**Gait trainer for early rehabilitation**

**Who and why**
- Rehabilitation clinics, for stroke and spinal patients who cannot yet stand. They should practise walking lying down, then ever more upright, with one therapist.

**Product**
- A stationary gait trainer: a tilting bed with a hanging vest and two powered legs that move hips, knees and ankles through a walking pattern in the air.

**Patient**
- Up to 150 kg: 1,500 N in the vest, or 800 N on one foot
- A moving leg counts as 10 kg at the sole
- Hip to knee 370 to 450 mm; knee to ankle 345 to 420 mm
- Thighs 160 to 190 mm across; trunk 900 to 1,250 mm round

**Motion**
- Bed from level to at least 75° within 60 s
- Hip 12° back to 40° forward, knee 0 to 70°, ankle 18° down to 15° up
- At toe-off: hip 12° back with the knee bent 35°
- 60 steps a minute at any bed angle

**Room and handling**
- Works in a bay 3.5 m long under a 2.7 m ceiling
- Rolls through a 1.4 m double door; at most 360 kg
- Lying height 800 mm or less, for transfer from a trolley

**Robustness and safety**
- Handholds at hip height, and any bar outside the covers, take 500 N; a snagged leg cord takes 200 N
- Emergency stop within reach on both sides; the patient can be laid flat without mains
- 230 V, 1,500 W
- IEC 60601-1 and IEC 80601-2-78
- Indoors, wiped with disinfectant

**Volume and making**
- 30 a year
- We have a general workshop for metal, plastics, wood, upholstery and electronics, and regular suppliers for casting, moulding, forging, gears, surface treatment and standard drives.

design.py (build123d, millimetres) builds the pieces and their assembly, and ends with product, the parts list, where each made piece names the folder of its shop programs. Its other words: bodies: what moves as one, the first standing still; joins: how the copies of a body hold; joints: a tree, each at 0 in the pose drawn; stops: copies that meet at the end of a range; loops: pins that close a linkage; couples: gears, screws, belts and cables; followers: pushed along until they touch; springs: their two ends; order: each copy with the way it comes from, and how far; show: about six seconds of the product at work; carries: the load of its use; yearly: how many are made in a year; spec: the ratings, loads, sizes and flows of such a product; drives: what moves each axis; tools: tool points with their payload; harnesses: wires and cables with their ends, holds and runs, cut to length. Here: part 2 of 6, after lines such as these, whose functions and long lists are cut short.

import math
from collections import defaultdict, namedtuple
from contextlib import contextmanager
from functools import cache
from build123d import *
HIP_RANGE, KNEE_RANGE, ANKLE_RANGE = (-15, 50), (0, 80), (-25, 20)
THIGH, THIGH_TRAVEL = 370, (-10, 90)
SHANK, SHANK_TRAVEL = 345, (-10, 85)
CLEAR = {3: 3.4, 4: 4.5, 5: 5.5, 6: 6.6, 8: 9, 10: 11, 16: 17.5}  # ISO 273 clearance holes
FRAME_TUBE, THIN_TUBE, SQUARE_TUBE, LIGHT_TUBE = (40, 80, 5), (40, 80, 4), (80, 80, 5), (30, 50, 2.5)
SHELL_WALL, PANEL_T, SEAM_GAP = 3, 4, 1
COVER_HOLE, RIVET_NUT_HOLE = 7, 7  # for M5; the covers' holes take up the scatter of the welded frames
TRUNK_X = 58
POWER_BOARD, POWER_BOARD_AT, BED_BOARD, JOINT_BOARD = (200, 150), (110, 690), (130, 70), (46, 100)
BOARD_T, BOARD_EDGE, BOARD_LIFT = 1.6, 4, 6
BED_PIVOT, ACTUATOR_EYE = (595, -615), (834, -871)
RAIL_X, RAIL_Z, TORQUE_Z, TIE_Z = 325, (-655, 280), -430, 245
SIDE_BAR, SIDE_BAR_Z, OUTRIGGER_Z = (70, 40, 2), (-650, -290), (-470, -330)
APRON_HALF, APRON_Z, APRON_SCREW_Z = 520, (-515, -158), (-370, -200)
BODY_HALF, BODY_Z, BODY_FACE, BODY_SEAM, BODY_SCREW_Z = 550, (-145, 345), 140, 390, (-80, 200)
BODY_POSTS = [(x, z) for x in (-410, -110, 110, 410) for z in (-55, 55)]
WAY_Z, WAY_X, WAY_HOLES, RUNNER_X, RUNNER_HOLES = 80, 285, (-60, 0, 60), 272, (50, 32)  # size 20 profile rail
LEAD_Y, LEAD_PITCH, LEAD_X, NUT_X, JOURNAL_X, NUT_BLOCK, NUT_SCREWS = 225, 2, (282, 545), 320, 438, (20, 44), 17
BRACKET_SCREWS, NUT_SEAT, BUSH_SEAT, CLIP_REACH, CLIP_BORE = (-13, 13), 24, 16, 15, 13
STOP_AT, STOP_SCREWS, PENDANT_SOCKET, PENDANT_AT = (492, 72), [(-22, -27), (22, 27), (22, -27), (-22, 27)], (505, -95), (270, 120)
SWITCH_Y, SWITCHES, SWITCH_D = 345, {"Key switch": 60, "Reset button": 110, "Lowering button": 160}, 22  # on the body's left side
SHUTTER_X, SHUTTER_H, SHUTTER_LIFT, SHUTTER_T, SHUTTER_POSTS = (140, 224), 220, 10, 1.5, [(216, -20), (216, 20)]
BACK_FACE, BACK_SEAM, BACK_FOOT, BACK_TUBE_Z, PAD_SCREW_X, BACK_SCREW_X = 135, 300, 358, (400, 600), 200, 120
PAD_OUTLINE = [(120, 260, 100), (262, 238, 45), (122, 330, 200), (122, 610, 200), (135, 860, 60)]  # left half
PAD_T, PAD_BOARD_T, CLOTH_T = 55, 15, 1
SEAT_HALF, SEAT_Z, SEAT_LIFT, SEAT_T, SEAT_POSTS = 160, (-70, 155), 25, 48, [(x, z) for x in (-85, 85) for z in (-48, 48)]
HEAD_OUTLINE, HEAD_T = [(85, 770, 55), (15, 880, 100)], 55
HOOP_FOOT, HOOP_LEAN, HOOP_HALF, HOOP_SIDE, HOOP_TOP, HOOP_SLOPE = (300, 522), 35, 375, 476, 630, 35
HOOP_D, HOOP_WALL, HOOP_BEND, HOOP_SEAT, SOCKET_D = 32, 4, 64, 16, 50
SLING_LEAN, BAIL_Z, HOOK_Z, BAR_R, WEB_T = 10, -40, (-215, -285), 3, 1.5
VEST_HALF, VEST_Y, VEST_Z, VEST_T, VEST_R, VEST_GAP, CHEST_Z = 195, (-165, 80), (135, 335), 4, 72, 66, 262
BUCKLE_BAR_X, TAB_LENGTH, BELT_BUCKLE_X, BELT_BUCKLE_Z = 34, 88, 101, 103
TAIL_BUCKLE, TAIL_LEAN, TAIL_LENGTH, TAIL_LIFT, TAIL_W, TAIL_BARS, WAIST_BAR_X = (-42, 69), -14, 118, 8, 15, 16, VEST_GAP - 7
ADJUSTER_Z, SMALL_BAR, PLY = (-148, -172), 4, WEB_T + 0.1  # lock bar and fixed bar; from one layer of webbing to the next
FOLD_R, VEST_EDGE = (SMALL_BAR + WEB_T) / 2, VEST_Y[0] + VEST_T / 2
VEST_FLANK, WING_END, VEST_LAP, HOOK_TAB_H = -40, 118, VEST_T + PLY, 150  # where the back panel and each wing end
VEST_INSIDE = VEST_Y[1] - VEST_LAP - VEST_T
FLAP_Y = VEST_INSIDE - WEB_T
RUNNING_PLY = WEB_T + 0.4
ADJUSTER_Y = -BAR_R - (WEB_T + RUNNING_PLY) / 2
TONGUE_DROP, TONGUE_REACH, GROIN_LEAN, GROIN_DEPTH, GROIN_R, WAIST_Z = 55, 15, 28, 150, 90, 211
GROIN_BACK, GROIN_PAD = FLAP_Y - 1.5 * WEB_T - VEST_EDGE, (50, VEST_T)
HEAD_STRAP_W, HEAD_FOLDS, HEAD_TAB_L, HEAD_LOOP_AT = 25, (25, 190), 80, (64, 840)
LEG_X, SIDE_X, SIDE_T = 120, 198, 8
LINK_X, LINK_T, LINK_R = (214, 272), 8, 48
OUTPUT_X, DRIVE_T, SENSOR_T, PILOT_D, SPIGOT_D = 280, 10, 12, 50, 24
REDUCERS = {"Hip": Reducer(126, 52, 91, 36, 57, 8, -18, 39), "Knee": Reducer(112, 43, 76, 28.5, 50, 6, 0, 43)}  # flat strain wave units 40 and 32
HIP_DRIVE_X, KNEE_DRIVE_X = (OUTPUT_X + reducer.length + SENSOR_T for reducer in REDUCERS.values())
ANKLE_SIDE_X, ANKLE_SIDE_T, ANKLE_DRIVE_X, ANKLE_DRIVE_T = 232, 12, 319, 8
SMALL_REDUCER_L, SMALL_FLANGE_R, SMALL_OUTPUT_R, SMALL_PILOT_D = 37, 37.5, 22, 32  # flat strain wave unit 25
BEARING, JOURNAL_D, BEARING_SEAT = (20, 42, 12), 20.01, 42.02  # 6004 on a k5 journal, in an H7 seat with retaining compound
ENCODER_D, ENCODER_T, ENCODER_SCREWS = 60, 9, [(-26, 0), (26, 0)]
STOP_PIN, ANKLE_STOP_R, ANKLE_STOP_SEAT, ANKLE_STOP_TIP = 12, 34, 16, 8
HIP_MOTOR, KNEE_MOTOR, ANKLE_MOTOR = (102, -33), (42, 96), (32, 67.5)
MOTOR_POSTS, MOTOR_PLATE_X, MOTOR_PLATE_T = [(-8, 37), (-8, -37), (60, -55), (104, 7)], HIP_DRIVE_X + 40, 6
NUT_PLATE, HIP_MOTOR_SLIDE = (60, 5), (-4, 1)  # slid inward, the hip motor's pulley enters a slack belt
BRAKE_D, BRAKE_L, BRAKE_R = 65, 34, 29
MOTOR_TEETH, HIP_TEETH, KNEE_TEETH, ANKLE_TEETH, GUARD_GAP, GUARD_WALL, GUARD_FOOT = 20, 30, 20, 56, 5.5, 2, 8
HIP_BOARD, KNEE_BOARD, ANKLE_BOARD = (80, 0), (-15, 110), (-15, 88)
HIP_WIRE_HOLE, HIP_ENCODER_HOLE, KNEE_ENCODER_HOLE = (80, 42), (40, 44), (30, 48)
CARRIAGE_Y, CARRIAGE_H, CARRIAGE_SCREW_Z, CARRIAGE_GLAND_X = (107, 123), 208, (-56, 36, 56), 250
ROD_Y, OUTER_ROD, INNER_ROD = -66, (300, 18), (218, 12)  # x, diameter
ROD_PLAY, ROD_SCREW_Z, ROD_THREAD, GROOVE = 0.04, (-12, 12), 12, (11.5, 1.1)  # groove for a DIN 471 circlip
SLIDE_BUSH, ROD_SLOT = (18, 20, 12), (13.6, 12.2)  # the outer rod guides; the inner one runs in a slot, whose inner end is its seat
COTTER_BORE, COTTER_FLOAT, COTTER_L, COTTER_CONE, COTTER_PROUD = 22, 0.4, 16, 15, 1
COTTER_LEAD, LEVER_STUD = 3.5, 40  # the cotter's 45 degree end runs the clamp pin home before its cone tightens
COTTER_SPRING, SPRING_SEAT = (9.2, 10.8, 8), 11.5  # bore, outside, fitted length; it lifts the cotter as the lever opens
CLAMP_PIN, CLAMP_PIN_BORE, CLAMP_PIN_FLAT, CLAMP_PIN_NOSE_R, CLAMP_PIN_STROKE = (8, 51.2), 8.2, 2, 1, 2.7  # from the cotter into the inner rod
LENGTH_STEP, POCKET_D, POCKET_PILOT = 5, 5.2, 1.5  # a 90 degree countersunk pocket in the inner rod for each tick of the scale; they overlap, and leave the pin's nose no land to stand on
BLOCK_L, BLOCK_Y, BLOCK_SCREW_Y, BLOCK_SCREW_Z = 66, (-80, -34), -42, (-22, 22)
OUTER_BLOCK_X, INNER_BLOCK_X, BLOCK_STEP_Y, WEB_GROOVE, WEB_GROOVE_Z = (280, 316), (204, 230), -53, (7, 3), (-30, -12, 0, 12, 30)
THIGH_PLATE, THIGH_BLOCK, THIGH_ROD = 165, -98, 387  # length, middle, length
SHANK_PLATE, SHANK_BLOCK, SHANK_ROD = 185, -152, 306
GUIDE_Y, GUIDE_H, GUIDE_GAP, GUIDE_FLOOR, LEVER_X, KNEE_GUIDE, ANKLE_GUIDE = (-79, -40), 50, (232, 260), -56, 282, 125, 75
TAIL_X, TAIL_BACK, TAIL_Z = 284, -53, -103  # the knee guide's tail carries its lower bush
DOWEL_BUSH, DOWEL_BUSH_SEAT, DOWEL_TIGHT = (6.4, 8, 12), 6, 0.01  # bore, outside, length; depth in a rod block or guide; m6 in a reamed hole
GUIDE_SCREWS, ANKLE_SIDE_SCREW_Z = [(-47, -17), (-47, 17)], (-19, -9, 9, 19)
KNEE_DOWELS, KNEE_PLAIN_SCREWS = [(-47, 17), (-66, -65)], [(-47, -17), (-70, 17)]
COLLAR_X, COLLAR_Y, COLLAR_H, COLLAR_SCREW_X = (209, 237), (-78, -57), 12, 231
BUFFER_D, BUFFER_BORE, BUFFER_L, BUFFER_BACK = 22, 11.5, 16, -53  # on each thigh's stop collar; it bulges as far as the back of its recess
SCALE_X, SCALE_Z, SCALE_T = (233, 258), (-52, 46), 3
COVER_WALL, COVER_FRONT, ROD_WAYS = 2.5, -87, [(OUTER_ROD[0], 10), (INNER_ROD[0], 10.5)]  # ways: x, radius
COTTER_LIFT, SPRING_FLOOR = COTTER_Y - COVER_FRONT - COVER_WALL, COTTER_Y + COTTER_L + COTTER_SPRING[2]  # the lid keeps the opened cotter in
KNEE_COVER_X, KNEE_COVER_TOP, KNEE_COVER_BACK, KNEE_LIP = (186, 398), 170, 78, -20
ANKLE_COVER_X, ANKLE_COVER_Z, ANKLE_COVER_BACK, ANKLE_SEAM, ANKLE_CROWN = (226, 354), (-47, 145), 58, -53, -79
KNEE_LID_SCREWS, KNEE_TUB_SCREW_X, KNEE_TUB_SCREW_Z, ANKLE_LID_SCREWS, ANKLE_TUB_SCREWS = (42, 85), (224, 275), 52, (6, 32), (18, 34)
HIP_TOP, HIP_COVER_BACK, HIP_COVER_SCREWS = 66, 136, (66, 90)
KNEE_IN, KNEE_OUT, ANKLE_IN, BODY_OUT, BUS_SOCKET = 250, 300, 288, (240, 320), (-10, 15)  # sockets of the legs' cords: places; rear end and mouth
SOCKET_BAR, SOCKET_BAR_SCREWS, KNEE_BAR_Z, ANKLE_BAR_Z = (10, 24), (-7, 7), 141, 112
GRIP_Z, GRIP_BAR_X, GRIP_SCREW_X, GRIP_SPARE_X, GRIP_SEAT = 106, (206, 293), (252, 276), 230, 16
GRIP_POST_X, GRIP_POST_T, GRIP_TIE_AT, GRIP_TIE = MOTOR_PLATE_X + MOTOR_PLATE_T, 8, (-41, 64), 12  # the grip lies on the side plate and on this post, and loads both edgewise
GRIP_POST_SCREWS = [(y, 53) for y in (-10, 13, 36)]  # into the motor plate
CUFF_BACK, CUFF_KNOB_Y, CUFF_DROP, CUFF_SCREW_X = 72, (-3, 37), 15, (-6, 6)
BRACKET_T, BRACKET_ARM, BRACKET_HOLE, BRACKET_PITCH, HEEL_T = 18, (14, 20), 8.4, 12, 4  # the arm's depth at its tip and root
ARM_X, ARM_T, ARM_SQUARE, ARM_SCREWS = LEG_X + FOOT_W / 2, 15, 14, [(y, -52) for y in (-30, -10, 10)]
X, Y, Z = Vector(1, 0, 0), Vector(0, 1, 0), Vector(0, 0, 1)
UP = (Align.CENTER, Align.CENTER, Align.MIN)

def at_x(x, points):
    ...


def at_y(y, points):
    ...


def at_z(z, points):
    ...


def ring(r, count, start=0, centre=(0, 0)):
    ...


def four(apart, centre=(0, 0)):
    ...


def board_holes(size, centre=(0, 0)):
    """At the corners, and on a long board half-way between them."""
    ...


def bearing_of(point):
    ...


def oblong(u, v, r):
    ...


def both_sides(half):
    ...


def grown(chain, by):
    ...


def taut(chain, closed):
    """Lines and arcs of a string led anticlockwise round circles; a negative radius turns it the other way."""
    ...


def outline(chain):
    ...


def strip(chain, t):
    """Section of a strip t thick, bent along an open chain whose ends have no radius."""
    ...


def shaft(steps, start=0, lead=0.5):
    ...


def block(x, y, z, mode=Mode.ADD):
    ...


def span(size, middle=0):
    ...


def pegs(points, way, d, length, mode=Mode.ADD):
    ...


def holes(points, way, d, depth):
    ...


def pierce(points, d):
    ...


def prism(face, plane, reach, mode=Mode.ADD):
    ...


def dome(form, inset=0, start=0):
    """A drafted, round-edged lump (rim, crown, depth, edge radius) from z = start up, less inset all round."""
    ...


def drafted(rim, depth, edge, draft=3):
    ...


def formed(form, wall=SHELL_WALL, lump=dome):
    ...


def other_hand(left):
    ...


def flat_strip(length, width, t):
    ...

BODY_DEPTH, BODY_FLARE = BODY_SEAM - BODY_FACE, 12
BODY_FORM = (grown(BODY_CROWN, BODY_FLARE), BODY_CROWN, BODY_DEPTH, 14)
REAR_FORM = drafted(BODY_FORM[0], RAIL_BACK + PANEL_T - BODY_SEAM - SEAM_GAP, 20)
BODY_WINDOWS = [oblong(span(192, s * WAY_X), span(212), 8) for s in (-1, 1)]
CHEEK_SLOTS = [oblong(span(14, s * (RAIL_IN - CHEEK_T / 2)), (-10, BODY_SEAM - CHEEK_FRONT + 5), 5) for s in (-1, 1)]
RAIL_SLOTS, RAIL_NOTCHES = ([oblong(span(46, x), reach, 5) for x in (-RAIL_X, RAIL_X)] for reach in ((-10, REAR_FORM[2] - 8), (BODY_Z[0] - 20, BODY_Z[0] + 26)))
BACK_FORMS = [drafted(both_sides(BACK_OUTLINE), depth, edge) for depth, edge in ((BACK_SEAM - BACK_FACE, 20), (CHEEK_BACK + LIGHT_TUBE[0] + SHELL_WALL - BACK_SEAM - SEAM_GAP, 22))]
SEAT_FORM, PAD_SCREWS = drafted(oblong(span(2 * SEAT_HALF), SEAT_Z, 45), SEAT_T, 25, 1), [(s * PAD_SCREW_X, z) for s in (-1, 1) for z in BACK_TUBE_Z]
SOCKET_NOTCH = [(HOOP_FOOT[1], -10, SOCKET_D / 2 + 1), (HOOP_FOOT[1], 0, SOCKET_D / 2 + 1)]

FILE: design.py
PAD_FORM, HEAD_FORM = drafted(both_sides(PAD_OUTLINE), PAD_T, 25, 1), drafted(both_sides(HEAD_OUTLINE), HEAD_T, 35)
TRUNK_NOTCH = oblong(span(30, -TRUNK_X), (-10, BED_PIVOT[0] - BODY_SEAM + 15), 12)


def body_flare(y):
    return BODY_FLARE * (y - BODY_FACE) / BODY_DEPTH


def on_flank(y, z):
    """A seat on the body's drafted left side, with its z outward and its y up."""
    return Plane((BODY_HALF + body_flare(y), y, z), (BODY_FLARE, BODY_DEPTH, 0), (BODY_DEPTH, -BODY_FLARE, 0))


def make_body_front_shell():
    with BuildPart() as shell:
        formed(BODY_FORM)
        for window, slot in zip(BODY_WINDOWS, CHEEK_SLOTS):
            prism(outline(window), Plane.XY, span(20, BODY_DEPTH), Mode.SUBTRACT)
            prism(outline(slot), Plane.XZ, span(40, -BODY_Z[1]), Mode.SUBTRACT)
        holes(at_z(BODY_DEPTH, BODY_POSTS), -Z, COVER_HOLE, 5)
        holes(at_z(BODY_DEPTH, [PENDANT_SOCKET] + SEAT_POSTS), -Z, 16.5, 5)
        holes([(BODY_HALF + body_flare(SWITCH_Y), z, BODY_SEAM - SWITCH_Y) for z in SWITCHES.values()], (-BODY_DEPTH, 0, -BODY_FLARE), SWITCH_D + 0.5, 10)
        for s in (-1, 1):
            holes([(s * STOP_AT[0] + u, STOP_AT[1] + v, BODY_DEPTH) for u, v in STOP_SCREWS], -Z, CLEAR[4], 5)
            holes([(s * STOP_AT[0], STOP_AT[1], BODY_DEPTH)], -Z, 24, 5)
            holes([(s * (BODY_HALF - 10), 0, BODY_SEAM - LEAD_Y)], X * s, 24, 30)  # for the crank key
            holes([(s * BODY_OUT[0], BODY_Z[0] - body_flare(BODY_OUT[1]), BODY_SEAM - BODY_OUT[1])], (0, BODY_DEPTH, -BODY_FLARE), 16.5, 10)
    return shell.part


def make_body_rear_shell():
    with BuildPart() as shell:
        formed(REAR_FORM, PANEL_T)
        for slot in RAIL_SLOTS + [TRUNK_NOTCH]:
            prism(outline(slot), Plane.XZ, span(40, -BODY_Z[0]), Mode.SUBTRACT)
        for notch in RAIL_NOTCHES:
            prism(outline(notch), Plane.XY, span(40, REAR_FORM[2]), Mode.SUBTRACT)
        holes([(s * RAIL_X, z, REAR_FORM[2]) for s in (-1, 1) for z in BODY_SCREW_Z], -Z, COVER_HOLE, 5)
    return shell.part


def back_shell(form, screw_x, screw):
    with BuildPart() as shell:
        formed(form)
        split(bisect_by=Plane.ZX.offset(BACK_FOOT))
        prism(outline(SOCKET_NOTCH), Plane.YZ, span(2 * HOOP_HALF), Mode.SUBTRACT)
        holes([(s * screw_x, z, form[2]) for s in (-1, 1) for z in BACK_TUBE_Z], -Z, CLEAR[screw], 5)
    return shell.part


def make_back_front_shell():
    return back_shell(BACK_FORMS[0], PAD_SCREW_X, 6)


def make_back_rear_shell():
    return back_shell(BACK_FORMS[1], BACK_SCREW_X, 5)


def apron_panel(*arches):
    face, side, r = -FRAME_TUBE[1] / 2 - PANEL_T / 2, APRON_HALF - PANEL_T / 2, 18
    with BuildPart() as apron:
        prism(strip([(-side, -0.5, 0), (r - side, face + r, r), (side - r, face + r, r), (side, -0.5, 0)], PANEL_T), Plane.XY, APRON_Z)
        for arch in (oblong(span(880), (APRON_Z[0] - 60, APRON_Z[0] + 42), 40), *arches):
            prism(outline(arch), Plane.XZ, (0, 60), Mode.SUBTRACT)
        holes([(-APRON_HALF, 0, z) for z in OUTRIGGER_Z], X, 34, 2 * APRON_HALF)
        holes([(s * RAIL_X, 0, z) for s in (-1, 1) for z in APRON_SCREW_Z], -Y, COVER_HOLE, 60)
    return apron.part


def make_front_apron():
    return apron_panel()


def make_rear_apron():
    return apron_panel(oblong(span(190), (APRON_Z[0], TORQUE_Z + 140), 25))  # round the tilt levers and the trunk


def cushion_board(form, screws):
    with BuildPart() as board:
        with BuildSketch():
            add(outline(grown(form[0], -CLOTH_T - 0.25)))
            pierce(screws, 8)
        extrude(amount=PAD_BOARD_T)
    return board.part


def cushion_foam(form, screws):
    with BuildPart() as foam:
        add(dome(form, CLOTH_T, PAD_BOARD_T))
        holes(at_z(PAD_BOARD_T, screws), Z, 22, 3)  # over the tee nuts
    return foam.part


def cushion_cover(form):
    with BuildPart() as cover:
        formed(form, CLOTH_T)
    return cover.part


def make_pad_board():
    return cushion_board(PAD_FORM, PAD_SCREWS)


def make_pad_foam():
    return cushion_foam(PAD_FORM, PAD_SCREWS)


def make_pad_cover():
    return cushion_cover(PAD_FORM)


def make_seat_board():
    return cushion_board(SEAT_FORM, SEAT_POSTS)


def make_seat_foam():
    return cushion_foam(SEAT_FORM, SEAT_POSTS)


def make_seat_cover():
    return cushion_cover(SEAT_FORM)


def make_shutter():
    with BuildPart() as shutter:  # rides on the carriage and keeps the slide's window shut at any width
        with BuildSketch(Plane.XZ):
            add(outline(oblong(SHUTTER_X, span(SHUTTER_H), 6)))
            pierce(SHUTTER_POSTS, CLEAR[5])
        extrude(amount=SHUTTER_T)
    return shutter.part


def make_head_foam():
    return dome(HEAD_FORM, CLOTH_T, CLOTH_T)


def make_head_cover():
    return cushion_cover(HEAD_FORM)


def make_head_backing():
    with BuildPart() as backing:
        prism(outline(grown(HEAD_FORM[0], -CLOTH_T - 0.05)), Plane.XY, (0, CLOTH_T))
    return backing.part


def make_hanging_strap():
    """From its box-stitched lap round the adjuster's fixed bar, through hook and bail, and round the lock bar to a tail that sets the height."""
    r, hook, (lock, fixed) = BAR_R + WEB_T / 2, HOOK_Z[0], ADJUSTER_Z

    def behind(z, plies):
        return r + RUNNING_PLY * (plies + (z - BAIL_Z) / (hook - BAIL_Z)), z, 0

    reeving = [behind(hook + 100, -1), (0, hook, -r), (ADJUSTER_Y, fixed, FOLD_R), (0, hook, r + RUNNING_PLY),
               (0, BAIL_Z, r), (ADJUSTER_Y, lock, -FOLD_R), (0, BAIL_Z, -r - RUNNING_PLY), behind(hook + 15, 1)]
    with BuildPart() as strap:
        prism(strip(reeving, WEB_T), Plane.YZ, span(50))
    return strap.part


def make_head_strap():
    """Loop-faced webbing, sewn round the hoop and 530 long: the pair passes the head pad's loops and laps on the brow. Not worn, it is folded in three."""
    r, (near, far) = (HOOP_D + WEB_T) / 2, HEAD_FOLDS
    folds = [(far - 5, r + 2 * PLY, 0), (near, r + 2 * PLY + FOLD_R, -FOLD_R), (far, r + PLY + FOLD_R, -PLY - FOLD_R)]
    with BuildPart() as strap:
        prism(strip([*folds, (0, 0, r), (45, r - PLY - 20, -20), (85, r - PLY, 0)], WEB_T), Plane.YZ, span(HEAD_STRAP_W))
    return strap.part


def make_head_hook_tab():
    return flat_strip(HEAD_STRAP_W, HEAD_TAB_L, WEB_T)


def make_head_loop():
    face, side = -WEB_T / 2, HEAD_STRAP_W / 2 + 2
    half = [(face - FOLD_R, side, -FOLD_R), (face - FOLD_R, side + 8, FOLD_R), (face, side + 26, 0)]
    with BuildPart() as loop:  # leads a head strap from the hoop to the level of the brow
        prism(strip([(u, -v, r) for u, v, r in reversed(half)] + half, WEB_T), Plane.YZ, span(20))
    return loop.part


GROIN_RUN = [(0, 0, -FOLD_R), (GROIN_BACK - GROIN_R, GROIN_R - GROIN_DEPTH, GROIN_R)]


def make_groin_strap():
    """From its lap on the seat flap under the pelvis, and round the lock bar of its tongue to a tail"""
    with BuildPart() as strap:
        prism(strip([(58, -104, 0), *GROIN_RUN, (GROIN_BACK, 10, 0)], WEB_T), Plane.YZ, span(38))
    return strap.part


def make_groin_pad():
    width, t = GROIN_PAD
    run = grown(GROIN_RUN, -(WEB_T + t) / 2)
    start, (u, v, r) = taut(run, False)[0] @ 0.5, run[1]
    with BuildPart() as pad:
        prism(strip([(start.X, start.Y, 0), (u, v, r), (u + r, v + 10, 0)], t), Plane.YZ, span(width))
    return pad.part


def make_shoulder_strap():
    front, back = VEST_Y[0] - WEB_T / 2 - SWIVEL_AT.Y, VEST_INSIDE - WEB_T / 2 - SWIVEL_AT.Y
    end = VEST_Z[1] - SWIVEL_AT.Z - 50
    with BuildPart() as strap:
        prism(strip([(back, end, 0), (back - 80, end + 230, 80), (0, HOOK_Z[1], BAR_R + WEB_T / 2), (front + 200, end + 110, 200), (front, end, 0)], WEB_T), Plane.YZ, span(38))
    return strap.part


def round_chest(inset):
    """The front and the rear corner, on the left, of a layer that lies inset inside the wing's middle."""
    x = VEST_HALF - VEST_T / 2 - VEST_R
    return [(x, y, VEST_R - inset) for y in (VEST_EDGE + VEST_R, VEST_Y[1] - VEST_T / 2 - VEST_R)]


def back_layer(inset, t, reach):
    _, (x, y, r) = round_chest(inset)
    with BuildPart() as layer:
        prism(strip(both_sides([(x + r, VEST_FLANK, 0), (x, y, r)]), t), Plane.XY, reach)
    return layer.part


def make_vest():
    return back_layer(VEST_LAP, VEST_T, VEST_Z)


def make_vest_hook_tab():
    return back_layer(VEST_LAP - (VEST_T + WEB_T) / 2, WEB_T, span(HOOK_TAB_H, sum(VEST_Z) / 2))


def make_vest_wing():
    with BuildPart() as wing:  # lined with loop cloth
        prism(strip([(VEST_GAP, VEST_EDGE, 0), *round_chest(0), (WING_END, VEST_Y[1] - VEST_T / 2, 0)], VEST_T), Plane.XY, span(VEST_Z[1] - VEST_Z[0]))
        fillet(wing.edges().filter_by(Axis.Y).group_by(Axis.X)[0], 22)
    return wing.part


def girth_strap(bar_x):
    """Sewn on a wing's outside, and led round a cam lock's bar to a free tail, which is tucked inside the wing."""
    (x, y, r), _ = round_chest(FOLD_R)
    with BuildPart() as strap:
        prism(strip([(x + 2, VEST_EDGE - FOLD_R, 0), (bar_x, VEST_EDGE, -FOLD_R), (x, y, r), (x + r, VEST_FLANK - 10, 0)], WEB_T), Plane.XY, span(38))
    return strap.part


def make_chest_strap():
    return girth_strap(BUCKLE_BAR_X)


def make_vest_strap():
    """Folded round a belt buckle's bar; the wing's edge is sewn in between its ends."""
    with BuildPart() as strap:
        prism(strip([(-FOLD_R, TAB_LENGTH, 0), (0, 0, FOLD_R), (FOLD_R, TAB_LENGTH, 0)], WEB_T), Plane.YZ, span(38))
    return strap.part


def make_tail_strap():
    """Sewn round the waist buckle's bar, and led round its adjuster's lock bar to a free tail."""
    lap = [(FOLD_R - PLY, 45, 0), (FOLD_R - PLY - 10, 18, -10)]
    with BuildPart() as strap:
        prism(strip([*lap, (0, 0, FOLD_R), (0, TAIL_LENGTH, FOLD_R), (-FOLD_R, 25, 0)], WEB_T), Plane.YZ, span(TAIL_W))
    return strap.part


def make_tail_tab():
    face = TAIL_LIFT - FOLD_R
    with BuildPart() as tab:
        prism(strip([(face - PLY, 40, 0), (face - PLY - 10, 16, -10), (0, 0, FOLD_R), (face - 10, 14, 10), (face, 40, 0)], WEB_T), Plane.YZ, span(TAIL_W))
    return tab.part


def make_waist_tab():
    return girth_strap(WAIST_BAR_X)


def make_seat_flap():
    top = VEST_Z[0] + 50
    half = [(28, -200), (28, -85), (118, -25), (118, VEST_Z[0] + 20), (88, top)]  # broad behind the pelvis, where the groin straps are sewn on
    with BuildPart() as flap:
        prism(strip([(FLAP_Y - 45, -195, 0), (FLAP_Y - 70, -120, 70), (FLAP_Y, top, 0)], 2 * WEB_T), Plane.YZ, span(2 * VEST_HALF))
        with BuildSketch(Plane.XZ):
            Polygon(*half, *((-x, z) for x, z in reversed(half)), align=None)
        extrude(amount=-VEST_Y[1], mode=Mode.INTERSECT)
    return flap.part


def make_pendant_dock():
    with BuildPart() as dock:
        with BuildSketch():
            RectangleRounded(60, 120, 10)
        extrude(amount=2)
    return dock.part


def bare_board(size):
    with BuildPart() as board:
        with BuildSketch():
            Rectangle(*size)
            pierce(board_holes(size), 3.2)
        extrude(amount=BOARD_T)
    return board.part


def make_power_board():
    return bare_board(POWER_BOARD)


def make_bed_board():
    return bare_board(BED_BOARD)


def make_joint_board():
    return bare_board(JOINT_BOARD)


# ---- Leg pieces, drawn for the left leg
def make_carriage():
    mid = sum(CARRIAGE_Y) / 2
    with BuildPart() as carriage:
        block((SIDE_X + SIDE_T, HIP_DRIVE_X), CARRIAGE_Y, span(CARRIAGE_H))
        for points, screw in (([p for z in (-WAY_Z, WAY_Z) for p in four(RUNNER_HOLES, (RUNNER_X, z))], 5), ([(NUT_X, z) for z in BRACKET_SCREWS], 6)):
            with Locations(*[Plane(origin=p, z_dir=-Y) for p in at_y(CARRIAGE_Y[0], points)]):
                CounterBoreHole(CLEAR[screw] / 2, screw / 2 + 2.5, screw + 0.5)
        holes([(CARRIAGE_GLAND_X, CARRIAGE_Y[0], 0)], Y, 16, 20)
        holes(at_y(CARRIAGE_Y[0], SHUTTER_POSTS), Y, 5, 20)
        rows = sorted({s * z for z in CARRIAGE_SCREW_Z for s in (-1, 1)})
        holes([(SIDE_X + SIDE_T, mid, z) for z in rows], X, 8, 22)
        holes([(HIP_DRIVE_X, mid, z) for z in rows], -X, 8, 22)
    return carriage.part


def stop_slot(r, swing, pin=STOP_PIN):
    """The arc in which the stop pin runs; swing is backward from hanging straight."""
    SlotArc(Edge.make_circle(r, start_angle=270 + swing[0], end_angle=270 + swing[1]), pin + 0.4, mode=Mode.SUBTRACT)


def bearing_seat(board):
    pierce([(0, 0)], BEARING_SEAT)
    pierce(ENCODER_SCREWS + board_holes(JOINT_BOARD, board), 3)


def motor_seat(motor, pilot, circle, screw, slide=(-1, 1)):
    """Slots that let the motor slide to tension its belt."""
    middle, = ring(sum(slide) / 2, 1, bearing_of(motor), motor)
    for points, d in (([middle], pilot + 0.5), (ring(circle / 2, 4, 45, middle), CLEAR[screw])):
        with Locations(*points):
            SlotCenterToCenter(slide[1] - slide[0], d, rotation=bearing_of(motor), mode=Mode.SUBTRACT)


def bar_screws(back, z):
    return [(back - COVER_WALL - SOCKET_BAR[0] / 2, z + by) for by in SOCKET_BAR_SCREWS]


def output_screws(joint):
    reducer = REDUCERS[joint]
    return ring(reducer.output_r, reducer.screws, 90 + 180 / reducer.screws)


def flange_screws(joint, turn=0, between=False):
    """Those that join sensor and drive plate, or between them those that join reducer and sensor."""
    reducer = REDUCERS[joint]
    return ring(reducer.flange_r, reducer.screws, turn + between * 180 / reducer.screws)


def raised(points, by):
    return [(y, z + by) for y, z in points]


CARRIAGE_SCREWS = [(sum(CARRIAGE_Y) / 2, z) for z in CARRIAGE_SCREW_Z]
HIP_HEEL = [(CARRIAGE_Y[1] + 1, -72, 3), (CARRIAGE_Y[1] + 1, HIP_TOP - 3, 3)]
GRIP_SCREWS = [(-8, GRIP_Z), (8, GRIP_Z)]
HIP_CAP_TURN, HIP_CAP_SCREW_R, HIP_CAP_SEAT = bearing_of(HIP_ENCODER_HOLE) - 90, 41, 5


def make_hip_drive_plate():
    with BuildPart() as plate:
        with BuildSketch(Plane.YZ):
            add(outline([(0, 0, REDUCERS["Hip"].d / 2), (60, -65, 10), *HIP_HEEL, (60, HIP_TOP - 10, 10)]))
            pierce([(0, 0)], PILOT_D)
            pierce(flange_screws("Hip", REDUCERS["Hip"].turn), CLEAR[5])
            pierce(CARRIAGE_SCREWS, CLEAR[8])
            pierce(MOTOR_POSTS, 5)
            pierce([HIP_WIRE_HOLE], 26)
        extrude(amount=DRIVE_T / 2, both=True)
        holes([(0, y, HIP_TOP) for y in HIP_COVER_SCREWS], -Z, 4, 11)
    return plate.part


def make_hip_side_plate():
    with BuildPart() as plate:
        with BuildSketch(Plane.YZ):
            add(outline([(0, 0, 52), *HIP_HEEL, (45, HIP_TOP + 22, -20), (0, GRIP_Z, 21), (*GRIP_TIE_AT, 9)]))
            bearing_seat(HIP_BOARD)
            stop_slot(REDUCERS["Hip"].stop_r, (-HIP_RANGE[1], -HIP_RANGE[0]))
            pierce(CARRIAGE_SCREWS, CLEAR[8])
            pierce(GRIP_SCREWS, CLEAR[6])
            pierce([GRIP_TIE_AT], CLEAR[5])
            pierce([HIP_ENCODER_HOLE], 14)
            pierce(ring(HIP_CAP_SCREW_R, 2, HIP_CAP_TURN), 3)
        extrude(amount=SIDE_T / 2, both=True)
    return plate.part


def make_hip_cap():
    high, screws = ENCODER_T + 1.5 + COVER_WALL, ring(HIP_CAP_SCREW_R, 2)
    with BuildPart() as cap:  # keeps the patient from the stop slot, the encoder and its lead
        formed(drafted([(0, 0, 50), (0, math.hypot(*HIP_ENCODER_HOLE), 13)], high, 4), COVER_WALL)
        pegs(at_z(0, screws), Z, 10, high - 1)
        holes(at_z(0, screws), Z, CLEAR[3], high)
        holes(at_z(HIP_CAP_SEAT, screws), Z, 6.5, high)
    return cap.part


def make_hip_motor_plate():
    y, z = HIP_MOTOR
    with BuildPart() as plate:
        with BuildSketch(Plane.YZ):
            add(outline([(*GRIP_POST_SCREWS[0], 8), (0, 0, BRAKE_R + 6), (*MOTOR_POSTS[1], 9), (*MOTOR_POSTS[2], 10), (y + 24, z - 25, 8), (y + 24, z + 40, 8),
                         (54, 42, -10), (*GRIP_POST_SCREWS[-1], 8)]))
            pierce(GRIP_POST_SCREWS, 5)
            pierce([(0, 0)], 18)
            pierce(ring(BRAKE_R, 3, 90), 3)
            pierce(MOTOR_POSTS, CLEAR[5])
            motor_seat(HIP_MOTOR, 50, 70, 5, HIP_MOTOR_SLIDE)
        extrude(amount=MOTOR_PLATE_T / 2, both=True)
    return plate.part


def make_nut_plate():
    with BuildPart() as plate:  # slides with the hip motor, whose screws are thus worked from outside
        with BuildSketch():
            RectangleRounded(NUT_PLATE[0], NUT_PLATE[0], 5)
            pierce([(0, 0)], 42)
            pierce(ring(SERVOS["Hip"][3] / 2, 4, 45), 5)
        extrude(amount=NUT_PLATE[1])
    return plate.part


KNEE_GUARD_FEET = (-38, math.hypot(*KNEE_MOTOR) + 32)  # along the belt
KNEE_GUARD_SCREWS = [ring(reach, 1, bearing_of(KNEE_MOTOR))[0] for reach in KNEE_GUARD_FEET]


def make_knee_drive_plate():
    front, back = COVER_FRONT + COVER_WALL, KNEE_COVER_BACK - COVER_WALL
    with BuildPart() as plate:
        with BuildSketch(Plane.YZ):
            add(outline([(0, 0, 58), (back - 14, 46, 14), (back - 14, 150, 14), (front + 14, 146, 14), (front + 14, 34, 14)]))
            pierce([(0, 0)], PILOT_D)
            pierce(flange_screws("Knee"), CLEAR[5])
            pierce(KNEE_GUARD_SCREWS, 4)
            pierce(raised(KNEE_DOWELS, KNEE_GUIDE), DOWEL_BUSH[1])
            pierce(raised(KNEE_PLAIN_SCREWS, KNEE_GUIDE), CLEAR[6])
            pierce(bar_screws(KNEE_COVER_BACK, KNEE_BAR_Z), CLEAR[4])
            motor_seat(KNEE_MOTOR, 50, 70, 5)
            add(outline(oblong((-32, 2), (66, 144), 10)), mode=Mode.SUBTRACT)
        extrude(amount=DRIVE_T / 2, both=True)
        holes([(0, front, z) for z in KNEE_LID_SCREWS], Y, 4, 11)
        holes([(0, back, KNEE_TUB_SCREW_Z)], -Y, 4, 11)
    return plate.part


def make_knee_side_plate():
    back, (y, z) = KNEE_COVER_BACK - COVER_WALL, KNEE_MOTOR
    with BuildPart() as plate:
        with BuildSketch(Plane.YZ):
            add(outline([(0, 0, 56), (y + 4, z - 42, 10), (y - 27, z - 27, -5), (y - 27, z + 27, -5), (back - 3, z + 35, 3), (back - 14, 150, 14), (-46, 152, 10)]))  # open round the motor
            bearing_seat(KNEE_BOARD)
            stop_slot(REDUCERS["Knee"].stop_r, KNEE_RANGE)
            pierce(raised(GUIDE_SCREWS, KNEE_GUIDE), CLEAR[6])
            pierce(bar_screws(KNEE_COVER_BACK, KNEE_BAR_Z), CLEAR[4])
            pierce([KNEE_ENCODER_HOLE], 14)
        extrude(amount=SIDE_T / 2, both=True)
    return plate.part


def socket_bar(reach, sockets, ends, cover_screws=()):
    """Carries the cords' sockets, so that the plates take their pull and the cover comes off alone."""
    with BuildPart() as bar:
        with BuildSketch(Plane.XZ):
            with Locations((sum(reach) / 2, 0)):
                Rectangle(reach[1] - reach[0], SOCKET_BAR[1])
            pierce([(x, 0) for x in sockets], 16)
            for x in cover_screws:
                pierce([(x, 0)], 4)
        extrude(amount=SOCKET_BAR[0])
        for end in ends:
            holes([(reach[end], -SOCKET_BAR[0] / 2, z) for z in SOCKET_BAR_SCREWS], (X, -X)[end], 4, 12)
    return bar.part


def make_knee_socket_bar():
    return socket_bar((SIDE_X + SIDE_T, KNEE_DRIVE_X), (KNEE_IN, KNEE_OUT), (0, 1), KNEE_TUB_SCREW_X)


def make_ankle_socket_bar():
    return socket_bar((ANKLE_IN - 15, ANKLE_DRIVE_X), [ANKLE_IN], [1])


def make_ankle_drive_plate():
    front, back = ANKLE_CROWN + COVER_WALL, ANKLE_COVER_BACK - COVER_WALL
    with BuildPart() as plate:
        with BuildSketch(Plane.YZ):
            add(outline([(0, 0, 43), (back - 10, 14, 10), (back - 4, 121, 4), (-48, 94, 8), (front + 8, 38, 8), (front + 8, 0, 8)]))
            pierce([(0, 0)], SMALL_PILOT_D)
            pierce(ring(SMALL_FLANGE_R, 6), CLEAR[4])
            pierce(raised(GUIDE_SCREWS, ANKLE_GUIDE), DOWEL_BUSH[1])
            pierce(bar_screws(ANKLE_COVER_BACK, ANKLE_BAR_Z), CLEAR[4])
            motor_seat(ANKLE_MOTOR, 30, 46, 4)
        extrude(amount=ANKLE_DRIVE_T / 2, both=True)
        holes([(0, front, z) for z in ANKLE_LID_SCREWS], Y, 4, 11)
        holes([(0, back, z) for z in ANKLE_TUB_SCREWS], -Y, 4, 11)
    return plate.part

def make_ankle_side_plate():
    with BuildPart() as plate:
        with BuildSketch(Plane.YZ):
            add(outline([(0, -3.5, -GUIDE_Y[1]), (22, 50, -12), (6, 136, 4), (GUIDE_Y[1] + 4, 136, 4)]))
            bearing_seat(ANKLE_BOARD)
            stop_slot(ANKLE_STOP_R, (-ANKLE_RANGE[1], -ANKLE_RANGE[0]), ANKLE_STOP_TIP)
        extrude(amount=ANKLE_SIDE_T / 2, both=True)
        holes([(0, GUIDE_Y[1], ANKLE_GUIDE + z) for z in ANKLE_SIDE_SCREW_Z], Y, 5, 14)
    return plate.part


def link_plate(joint, length, block_z, knob_hole):
    with BuildPart() as plate:
        with BuildSketch(Plane.YZ):
            add(outline([(0, 0, LINK_R), (-46, 6 - length, 6), (38, 10 - length, 10), (38, 20 - length, 10), (34, 52 - length, -20)]))
            pierce([(0, 0)], SPIGOT_D)
            pierce(output_screws(joint), CLEAR[6])
            pierce([(BLOCK_SCREW_Y, block_z + z) for z in BLOCK_SCREW_Z], DOWEL_BUSH[1])
            pierce([(0, -REDUCERS[joint].stop_r)], STOP_PIN)
            pierce([(y, CUFF_DROP - length) for y in CUFF_KNOB_Y], knob_hole)
        extrude(amount=LINK_T / 2, both=True)
    return plate.part


def make_inner_thigh_plate():
    return link_plate("Hip", THIGH_PLATE, THIGH_BLOCK, 8)


def make_outer_thigh_plate():
    return link_plate("Hip", THIGH_PLATE, THIGH_BLOCK, BRACKET_HOLE)


def make_inner_shank_plate():
    return link_plate("Knee", SHANK_PLATE, SHANK_BLOCK, 8)


def make_outer_shank_plate():
    return link_plate("Knee", SHANK_PLATE, SHANK_BLOCK, BRACKET_HOLE)


HUB_X, FORK_GAP = SIDE_X - ENCODER_T + 1, LINK_X[1] - LINK_X[0] - LINK_T
HIP_HUB, KNEE_HUB = ([(JOURNAL_D, SIDE_X + BEARING[2] - HUB_X), (SPIGOT_D - 0.03, LINK_X[0] + LINK_T - SIDE_X - BEARING[2]), (d, FORK_GAP), (SPIGOT_D - 0.03, LINK_T + 4)] for d in (96, 72))
ANKLE_OUTPUT_X = ANKLE_DRIVE_X - SMALL_REDUCER_L
ANKLE_SHAFT = [(JOURNAL_D, 68.5), (24, ANKLE_OUTPUT_X - ARM_X - 77), (55, 8), (17.97, 3)]
# A stop pin stands in both link plates, or in the foot arm; its collar is shut in by the side plate
LINK_STOP = [(STOP_PIN - ROD_PLAY, FORK_GAP + 2 * LINK_T - 1), (16, 7.5), (STOP_PIN, SIDE_T)]
ANKLE_STOP = [(ANKLE_STOP_SEAT - ROD_PLAY, ARM_T), (18, ANKLE_SIDE_X - ARM_X - ARM_T - 0.5), (ANKLE_STOP_TIP, ANKLE_SIDE_T)]
SHANK_SPACER, GRIP_ROD = [(14, FORK_GAP)], [(GRIP_SEAT - 0.05, GRIP_POST_X + GRIP_POST_T - GRIP_SCREW_X[0] + 10)]


def make_hip_hub():
    with BuildPart() as drum:
        shaft(HIP_HUB)
        holes(at_z(0, output_screws("Hip")), Z, CLEAR[6], 100)
        holes([(0, -REDUCERS["Hip"].stop_r, 0)], Z, STOP_PIN + 0.5, 100)
    return drum.part


def make_knee_hub():
    with BuildPart() as drum:
        shaft(KNEE_HUB)
        holes(at_z(0, output_screws("Knee")), Z, CLEAR[6], 100)
    return drum.part


def make_stop_pin():
    with BuildPart() as pin:
        shaft(LINK_STOP)
    return pin.part


def make_ankle_stop_pin():
    with BuildPart() as pin:
        shaft(ANKLE_STOP)
    return pin.part


def make_ankle_shaft():
    with BuildPart() as spindle:
        shaft(ANKLE_SHAFT)
        with BuildSketch():
            Circle(BEARING[0])
            Rectangle(ARM_SQUARE - ROD_PLAY, ARM_SQUARE - ROD_PLAY, mode=Mode.SUBTRACT)
        extrude(amount=ARM_T - 0.5, mode=Mode.SUBTRACT)
        holes(at_z(0, ring(SMALL_OUTPUT_R, 6)), Z, CLEAR[5], 120)
        holes([(0, 0, 0)], Z, 6, 18)
    return spindle.part


def make_outer_rod_block():
    x, d = OUTER_ROD
    with BuildPart() as holder:
        block(OUTER_BLOCK_X, BLOCK_Y, span(BLOCK_L))
        holes([(x, ROD_Y, BLOCK_L / 2)], -Z, d, BLOCK_L)
        with Locations(*[Plane(origin=(OUTER_BLOCK_X[1], BLOCK_SCREW_Y, z), z_dir=X) for z in BLOCK_SCREW_Z]):
            CounterBoreHole(CLEAR[6] / 2, 5.5, 7)
        holes([(OUTER_BLOCK_X[0], BLOCK_SCREW_Y, z) for z in BLOCK_SCREW_Z], X, DOWEL_BUSH[1], DOWEL_BUSH_SEAT)
        holes([(x, ROD_Y, z) for z in ROD_SCREW_Z], X, CLEAR[5], 20)
    return holder.part


def make_inner_rod_block():
    x, d = INNER_ROD
    with BuildPart() as holder:
        block(INNER_BLOCK_X, BLOCK_Y, span(BLOCK_L))
        block((LINK_X[0], INNER_BLOCK_X[1]), (BLOCK_STEP_Y, BLOCK_Y[1]), span(BLOCK_L), Mode.SUBTRACT)  # steps round the link plate
        holes([(x, ROD_Y, BLOCK_L / 2)], -Z, d, BLOCK_L)
        holes([(LINK_X[0], BLOCK_SCREW_Y, z) for z in BLOCK_SCREW_Z], -X, CLEAR[6], 20)
        holes([(LINK_X[0], BLOCK_SCREW_Y, z) for z in BLOCK_SCREW_Z], -X, DOWEL_BUSH[1], DOWEL_BUSH_SEAT)
        holes([(x, ROD_Y, z) for z in ROD_SCREW_Z], -X, CLEAR[5], 20)
    return holder.part


def make_thigh_web():
    with BuildPart() as web:
        block(span(FORK_GAP), (-10, 10), span(80))
        for z in WEB_GROOVE_Z:
            block(span(FORK_GAP), (-10, WEB_GROOVE[1] - 10), span(WEB_GROOVE[0], z), Mode.SUBTRACT)
        for s in (-1, 1):
            holes([(s * FORK_GAP / 2, 0, z) for z in BLOCK_SCREW_Z], X * -s, 6, 18)
    return web.part


def make_shank_spacer():
    with BuildPart() as spacer:
        shaft(SHANK_SPACER)
        holes([(0, 0, 0), (0, 0, FORK_GAP - 18)], Z, 6, 18)
    return spacer.part


def rod_stations(link, block_z, guide_z, travel):
    """From a rod's upper end: the circlip's lower face and the stop collar's middle."""
    guide = block_z + BLOCK_L / 2 + link - guide_z
    return guide - GUIDE_H / 2 + travel[0], guide + GUIDE_H / 2 + travel[1] + COLLAR_H / 2


THIGH_STATIONS, SHANK_STATIONS = rod_stations(THIGH, THIGH_BLOCK, KNEE_GUIDE, THIGH_TRAVEL), rod_stations(SHANK, SHANK_BLOCK, ANKLE_GUIDE, SHANK_TRAVEL)
ROD_CROSS = [BLOCK_L / 2 + z for z in ROD_SCREW_Z]


def outer_rod(length):
    d = OUTER_ROD[1] - ROD_PLAY
    with BuildPart() as rod:
        shaft([(d, length)], lead=1)
        holes([(0, d / 2, z) for z in ROD_CROSS], -Y, 5, ROD_THREAD)  # blind from outboard: the side that the foot's load stretches stays whole
    return rod.part


POCKET_APEX = (INNER_ROD[1] - ROD_PLAY) / 2 - POCKET_D / 2  # from the rod's axis


def pocket_points(stations):
    """Opposite the clamp pin at each step, from the shortest link to the longest."""
    first, last = stations[0] + GUIDE_H / 2, stations[1] - (GUIDE_H + COLLAR_H) / 2
    return [(POCKET_APEX, 0, first + k * LENGTH_STEP) for k in range(round((last - first) / LENGTH_STEP) + 1)]


def inner_rod(length, stations):
    d = INNER_ROD[1] - ROD_PLAY
    with BuildPart() as rod:
        shaft([(d, stations[0] - GROOVE[1]), GROOVE, (d, length - stations[0])], lead=1)
        holes([(0, -d, stations[1])], Y, 4, 2 * d)
        holes([(-d, 0, z) for z in ROD_CROSS], X, 5, 2 * d)
        with Locations(*[Plane(origin=p, z_dir=X) for p in pocket_points(stations)]):
            Cone(0, d / 4, d / 4, align=UP, mode=Mode.SUBTRACT)
        holes(pocket_points(stations), X, POCKET_PILOT, d / 2)
    return rod.part


def make_outer_thigh_rod():
    return outer_rod(THIGH_ROD)


def make_inner_thigh_rod():
    return inner_rod(THIGH_ROD, THIGH_STATIONS)


def make_outer_shank_rod():
    return outer_rod(SHANK_ROD)


def make_inner_shank_rod():
    return inner_rod(SHANK_ROD, SHANK_STATIONS)


def rod_slot():
    (length, width), x = ROD_SLOT, INNER_ROD[0]
    return outline([(end, ROD_Y, width / 2) for end in (x, x + length - width)])


def guide_features(end, dowels, screws):
    """It slides on two bushes. The lever draws the floating cotter in between the outer rod and the pin, whose nose locks in a pocket of the inner rod and presses it on its seat."""
    block(GUIDE_GAP, (GUIDE_Y[0], GUIDE_FLOOR), span(GUIDE_H), Mode.SUBTRACT)
    holes([(OUTER_ROD[0], ROD_Y, TAIL_Z)], Z, SLIDE_BUSH[1], GUIDE_H - TAIL_Z)
    prism(rod_slot(), Plane.XY, span(GUIDE_H), Mode.SUBTRACT)
    holes([(LEVER_X, GUIDE_Y[0], 0)], Y, COTTER_BORE, COTTER_L + 2)
    holes([(LEVER_X, SPRING_FLOOR, 0)], -Y, SPRING_SEAT, COTTER_SPRING[2])
    holes([(LEVER_X, ROD_Y, 0)], Y, 8, 30)
    holes([(LEVER_X, ROD_Y, 0)], -X, CLAMP_PIN_BORE, LEVER_X - SIDE_X)
    holes(at_x(end, dowels + screws), -X, 6, 22)
    holes(at_x(end, dowels), -X, DOWEL_BUSH[1], DOWEL_BUSH_SEAT)


def knee_guide_outline():
    (low, top), inner = span(GUIDE_H), SIDE_X + SIDE_T
    with BuildSketch() as side:
        Polygon((inner, top), (inner, low), (TAIL_X, low), (TAIL_X, TAIL_Z), (KNEE_DRIVE_X, TAIL_Z), (KNEE_DRIVE_X, top), align=None)
        fillet(side.vertices().sort_by_distance((TAIL_X, low))[0], 11)
    return side.face()


def buffer_recess():
    """Under the inner rod's seat, and on across the gap, so that it leaves no notch at the seat's root."""
    low, r = -GUIDE_H / 2, 7
    return outline(oblong((SIDE_X, GUIDE_GAP[1]), (low - r, low + BUFFER_L), r))


@cache
def make_knee_guide_left():
    side = knee_guide_outline()
    with BuildPart() as guide:
        prism(side, Plane.XZ, (-GUIDE_Y[1], -GUIDE_Y[0]))
        block((GUIDE_GAP[1], KNEE_DRIVE_X), (TAIL_BACK, GUIDE_Y[1]), (TAIL_Z, -GUIDE_H / 2), Mode.SUBTRACT)  # clear of the reducer
        prism(buffer_recess(), Plane.XZ, (-BUFFER_BACK, -GUIDE_Y[0]), Mode.SUBTRACT)  # the collar follows the buffer in
        guide_features(KNEE_DRIVE_X, KNEE_DOWELS, KNEE_PLAIN_SCREWS)
        holes(at_x(SIDE_X + SIDE_T, GUIDE_SCREWS), X, 6, 20)
    return guide.part


def make_knee_guide_right():
    return other_hand(make_knee_guide_left())


def make_ankle_guide():
    with BuildPart() as guide:
        block((SIDE_X + SIDE_T, ANKLE_DRIVE_X), GUIDE_Y, span(GUIDE_H))
        guide_features(ANKLE_DRIVE_X, GUIDE_SCREWS, [])
        holes([(ANKLE_SIDE_X + ANKLE_SIDE_T / 2, GUIDE_FLOOR, z) for z in ANKLE_SIDE_SCREW_Z], Y, CLEAR[5], 20)
    return guide.part


def cotter_cone():
    """(radius, z) at both ends of the cone that touches the outer rod, and at the end of the lead beyond it."""
    lean, r, rod = math.radians(COTTER_CONE), COTTER_BORE / 2 - COTTER_FLOAT, (OUTER_ROD[1] - ROD_PLAY) / 2
    shoulder = ROD_Y - GUIDE_Y[0] + COTTER_PROUD - rod / math.sin(lean) + (OUTER_ROD[0] - LEVER_X - r) / math.tan(lean)
    narrow = r - (COTTER_L - COTTER_LEAD - shoulder) * math.tan(lean)
    return (r, shoulder), (narrow, COTTER_L - COTTER_LEAD), (narrow - COTTER_LEAD, COTTER_L)


def make_cotter():
    wide, narrow, tip = cotter_cone()
    with BuildPart() as cotter:
        with BuildSketch(Plane.XZ):
            Polygon((0, 0), (wide[0], 0), wide, narrow, tip, (0, COTTER_L), align=None)
        revolve(axis=Axis.Z)
        Hole(CLEAR[8] / 2)
    return cotter.part


def clamp_pin_point():
    """(radius, z) at both ends of the blunt point that lies along the cotter's cone."""
    d, length = CLAMP_PIN
    return (d / 2, length - (d - CLAMP_PIN_FLAT) / 2 * math.tan(math.radians(COTTER_CONE))), (CLAMP_PIN_FLAT / 2, length)


NOSE_SHORT = CLAMP_PIN_NOSE_R * (math.sqrt(2) - 1)  # the rounded tip ends so far short of its cone's apex


def clamp_pin_nose():
    """(radius, z) at both ends of the 90 degree cone that seats in a pocket."""
    return [(r, r - NOSE_SHORT) for r in (CLAMP_PIN_NOSE_R / math.sqrt(2), CLAMP_PIN[0] / 2)]


def make_clamp_pin():
    small, large = clamp_pin_nose()
    with BuildPart() as pin:
        with BuildSketch(Plane.XZ):
            with BuildLine():
                TangentArc((0, 0), small, tangent=(1, 0))
                Polyline(small, large, *clamp_pin_point(), (0, CLAMP_PIN[1]), (0, 0))
            make_face()
        revolve(axis=Axis.Z)
    return pin.part


def make_stop_collar():
    x, d = INNER_ROD
    with BuildPart() as collar:
        block(COLLAR_X, COLLAR_Y, span(COLLAR_H))
        holes([(x, ROD_Y, COLLAR_H / 2)], -Z, d, COLLAR_H)
        holes([(x, COLLAR_Y[0], 0)], Y, CLEAR[4], 30)  # its screw bears in both walls
        holes([(COLLAR_SCREW_X, COLLAR_Y[0], 0)], Y, 4, 11)
    return collar.part


KNEE_COLLAR = KNEE_GUIDE - (GUIDE_H + COLLAR_H) / 2 - THIGH_TRAVEL[1]
ANKLE_COLLAR = ANKLE_GUIDE - (GUIDE_H + COLLAR_H) / 2 - SHANK_TRAVEL[1]
SCALE_TICKS = [(SCALE_Z[1] - 3 - LENGTH_STEP * k, 7 if k % 2 else 12) for k in range(19)]  # height, length


def length_scale(collar_z):
    with BuildPart() as rule:
        with BuildSketch(Plane.XZ):
            add(outline(oblong(SCALE_X, SCALE_Z, 2)))
            add(outline(oblong((COLLAR_X[0] + 2, SCALE_X[1]), span(COLLAR_H - 1, collar_z), 2)))
            pierce([(INNER_ROD[0], collar_z), (COLLAR_SCREW_X, collar_z)], CLEAR[4])
        extrude(amount=SCALE_T)
        with BuildSketch(Plane.XZ.offset(SCALE_T)):
            for z, length in SCALE_TICKS:
                with Locations((SCALE_X[1] - 1 - length / 2, z)):
                    Rectangle(length, 0.2)
        extrude(amount=-0.3, mode=Mode.SUBTRACT)
    return rule.part


def make_thigh_scale_left():
    return length_scale(KNEE_COLLAR)


def make_thigh_scale_right():
    return other_hand(make_thigh_scale_left())


def make_shank_scale_left():
    return length_scale(ANKLE_COLLAR)


def make_shank_scale_right():
    return other_hand(make_shank_scale_left())


def belt_room(teeth, motor):
    return grown([(0, 0, pulley_radius(WIDE_BELT, teeth)), (*motor, pulley_radius(WIDE_BELT, MOTOR_TEETH))], GUARD_GAP)


def make_hip_belt_guard():
    room, high = belt_room(HIP_TEETH, HIP_MOTOR), MOTOR_PLATE_X - HIP_DRIVE_X - DRIVE_T - 0.4
    with BuildPart() as guard:  # a fence on two of the motor plate's posts
        with BuildSketch(Plane.YZ):
            add(outline(grown(room, GUARD_WALL)))
            for post, pulley in ((MOTOR_POSTS[0], (0, 0)), (MOTOR_POSTS[3], HIP_MOTOR)):
                add(outline([(*post, 7.5), (*pulley, 2)]))
                pierce([post], 9.7)
            add(outline(room), mode=Mode.SUBTRACT)
        extrude(amount=high / 2, both=True)
        for s in (-1, 1):  # clear of a carriage screw's head, the brake screws' tips and the nut plate, on either leg
            holes([(s * high / 2, *CARRIAGE_SCREWS[0])], X * -s, 15, 9)
            holes([(s * high / 2, 0, 0)], X * -s, 2 * BRAKE_R + 6, 2)
            block(span(2 * NUT_PLATE[1] + 1, s * high / 2), span(NUT_PLATE[0] + 10, HIP_MOTOR[0]), span(NUT_PLATE[0] + 4, HIP_MOTOR[1]), Mode.SUBTRACT)
    return guard.part


def make_knee_belt_guard():
    room, feet = belt_room(KNEE_TEETH, (0, math.hypot(*KNEE_MOTOR))), [(0, y) for y in KNEE_GUARD_FEET]
    with BuildPart() as guard:  # a cap that stands over the screw heads on two feet
        prism(outline(grown(room, GUARD_WALL)), Plane.XY, (5.5, 32 + GUARD_WALL))
        prism(outline([(*foot, 5) for foot in feet]), Plane.XY, (5.5, GUARD_FOOT))
        pegs(at_z(0, feet), Z, 10, GUARD_FOOT)
        prism(outline(room), Plane.XY, (0, 32), Mode.SUBTRACT)
        holes(at_z(0, feet), Z, CLEAR[4], GUARD_FOOT)
    return guard.part


def lofted(plane, rows):
    with BuildPart() as lump:
        for at, chain in rows:
            with BuildSketch(plane.offset(at)):
                add(outline(chain))
        loft(ruled=True)
    return lump.part


def hip_skin(inset):
    """Drum over the reducer, nose over the brake, hood round the motor and skirt over the slide."""
    start, rear, r = SIDE_X + SIDE_T + 1 - inset, HIP_COVER_BACK + 30, 10 + COVER_WALL
    drum = [(0, 0, REDUCERS["Hip"].d / 2 + 1 + COVER_WALL), (60, -66, r), (rear, -66, r), (rear, HIP_TOP - 10, r), (60, HIP_TOP - 10, r)]
    hood = [(0, -8, 32), (60, -58, 14), (rear, -58, 14), (rear, 14, 14), (60, 14, 14)]
    skirt, flap = (oblong((CARRIAGE_Y[0] - 7, rear + 20), (-128, top), 12) for top in (114, 0))
    with BuildPart() as skin:
        for chain, first, last in ((drum, start, 407), (hood, 380, 428), (skirt, start, 411), (flap, 390, 437)):
            add(lofted(Plane.YZ, [(first, grown(chain, -inset)), (last - 5 - 0.4 * inset, grown(chain, -inset)), (last - inset, grown(chain, -5 - 0.4 * inset))]))
        with BuildPart(mode=Mode.PRIVATE) as nose:
            pegs([(380, -4, 4)], X, 84 - 2 * inset, 60 - inset)
            fillet(nose.edges().sort_by(Axis.X)[-1], 8 - inset)
        add(nose.part)
    return skin.part


@cache
def make_hip_cover_left():
    with BuildPart() as cover:
        add(hip_skin(0))
        add(hip_skin(COVER_WALL), mode=Mode.SUBTRACT)
        split(bisect_by=Plane.ZX.offset(HIP_COVER_BACK), keep=Keep.BOTTOM)
        block((0, OUTPUT_X + 4), (-100, 88), (-100, 44), Mode.SUBTRACT)  # the thigh swings here
        block((0, OUTPUT_X + 4), (0, 140), (-140, -70), Mode.SUBTRACT)
        prism(outline(oblong(span(84, HIP_MOTOR[0] + 10), span(64, HIP_MOTOR[1]), 4)), Plane.YZ, (400, 450), Mode.SUBTRACT)
        for z in (-28, -44):
            prism(outline([(340, z, 2), (385, z, 2)]), Plane.XZ, (36, 70), Mode.SUBTRACT)  # vents
        block(span(GRIP_POST_T + 1, GRIP_POST_X + GRIP_POST_T / 2), (GRIP_POST_SCREWS[0][0] - 12, GRIP_POST_SCREWS[-1][0] + 10), (HIP_TOP - 12, GRIP_Z), Mode.SUBTRACT)  # the grip post drops in here
        holes(at_x(GRIP_POST_X + GRIP_POST_T, GRIP_POST_SCREWS), X, 9.5, 20)
        holes([(HIP_DRIVE_X + DRIVE_T / 2, y, HIP_TOP - 1) for y in HIP_COVER_SCREWS], Z, CLEAR[4], 5)
    return cover.part


def make_hip_cover_right():
    return other_hand(make_hip_cover_left())


def knee_skin(inset):
    side = [(COVER_FRONT + 26, -6, 26), (-30, -33, 30), (22, -23, 40), (KNEE_COVER_BACK - 40, 0, 40),
            (KNEE_COVER_BACK - 18, KNEE_COVER_TOP - 18, 18), (COVER_FRONT + 22, KNEE_COVER_TOP - 22, 22)]
    first, last = KNEE_COVER_X
    rows = ((first + inset, 8 + 0.4 * inset), (first + 9 + 0.4 * inset, inset), (last - 34, inset), (last - 6 - 0.4 * inset, 7 + inset), (last - inset, 14 + 0.4 * inset))
    return lofted(Plane.YZ, [(x, grown(side, -less)) for x, less in rows])


def rod_ways():
    for x, r in ROD_WAYS:
        holes([(x, ROD_Y, -100)], Z, 2 * r, 300)
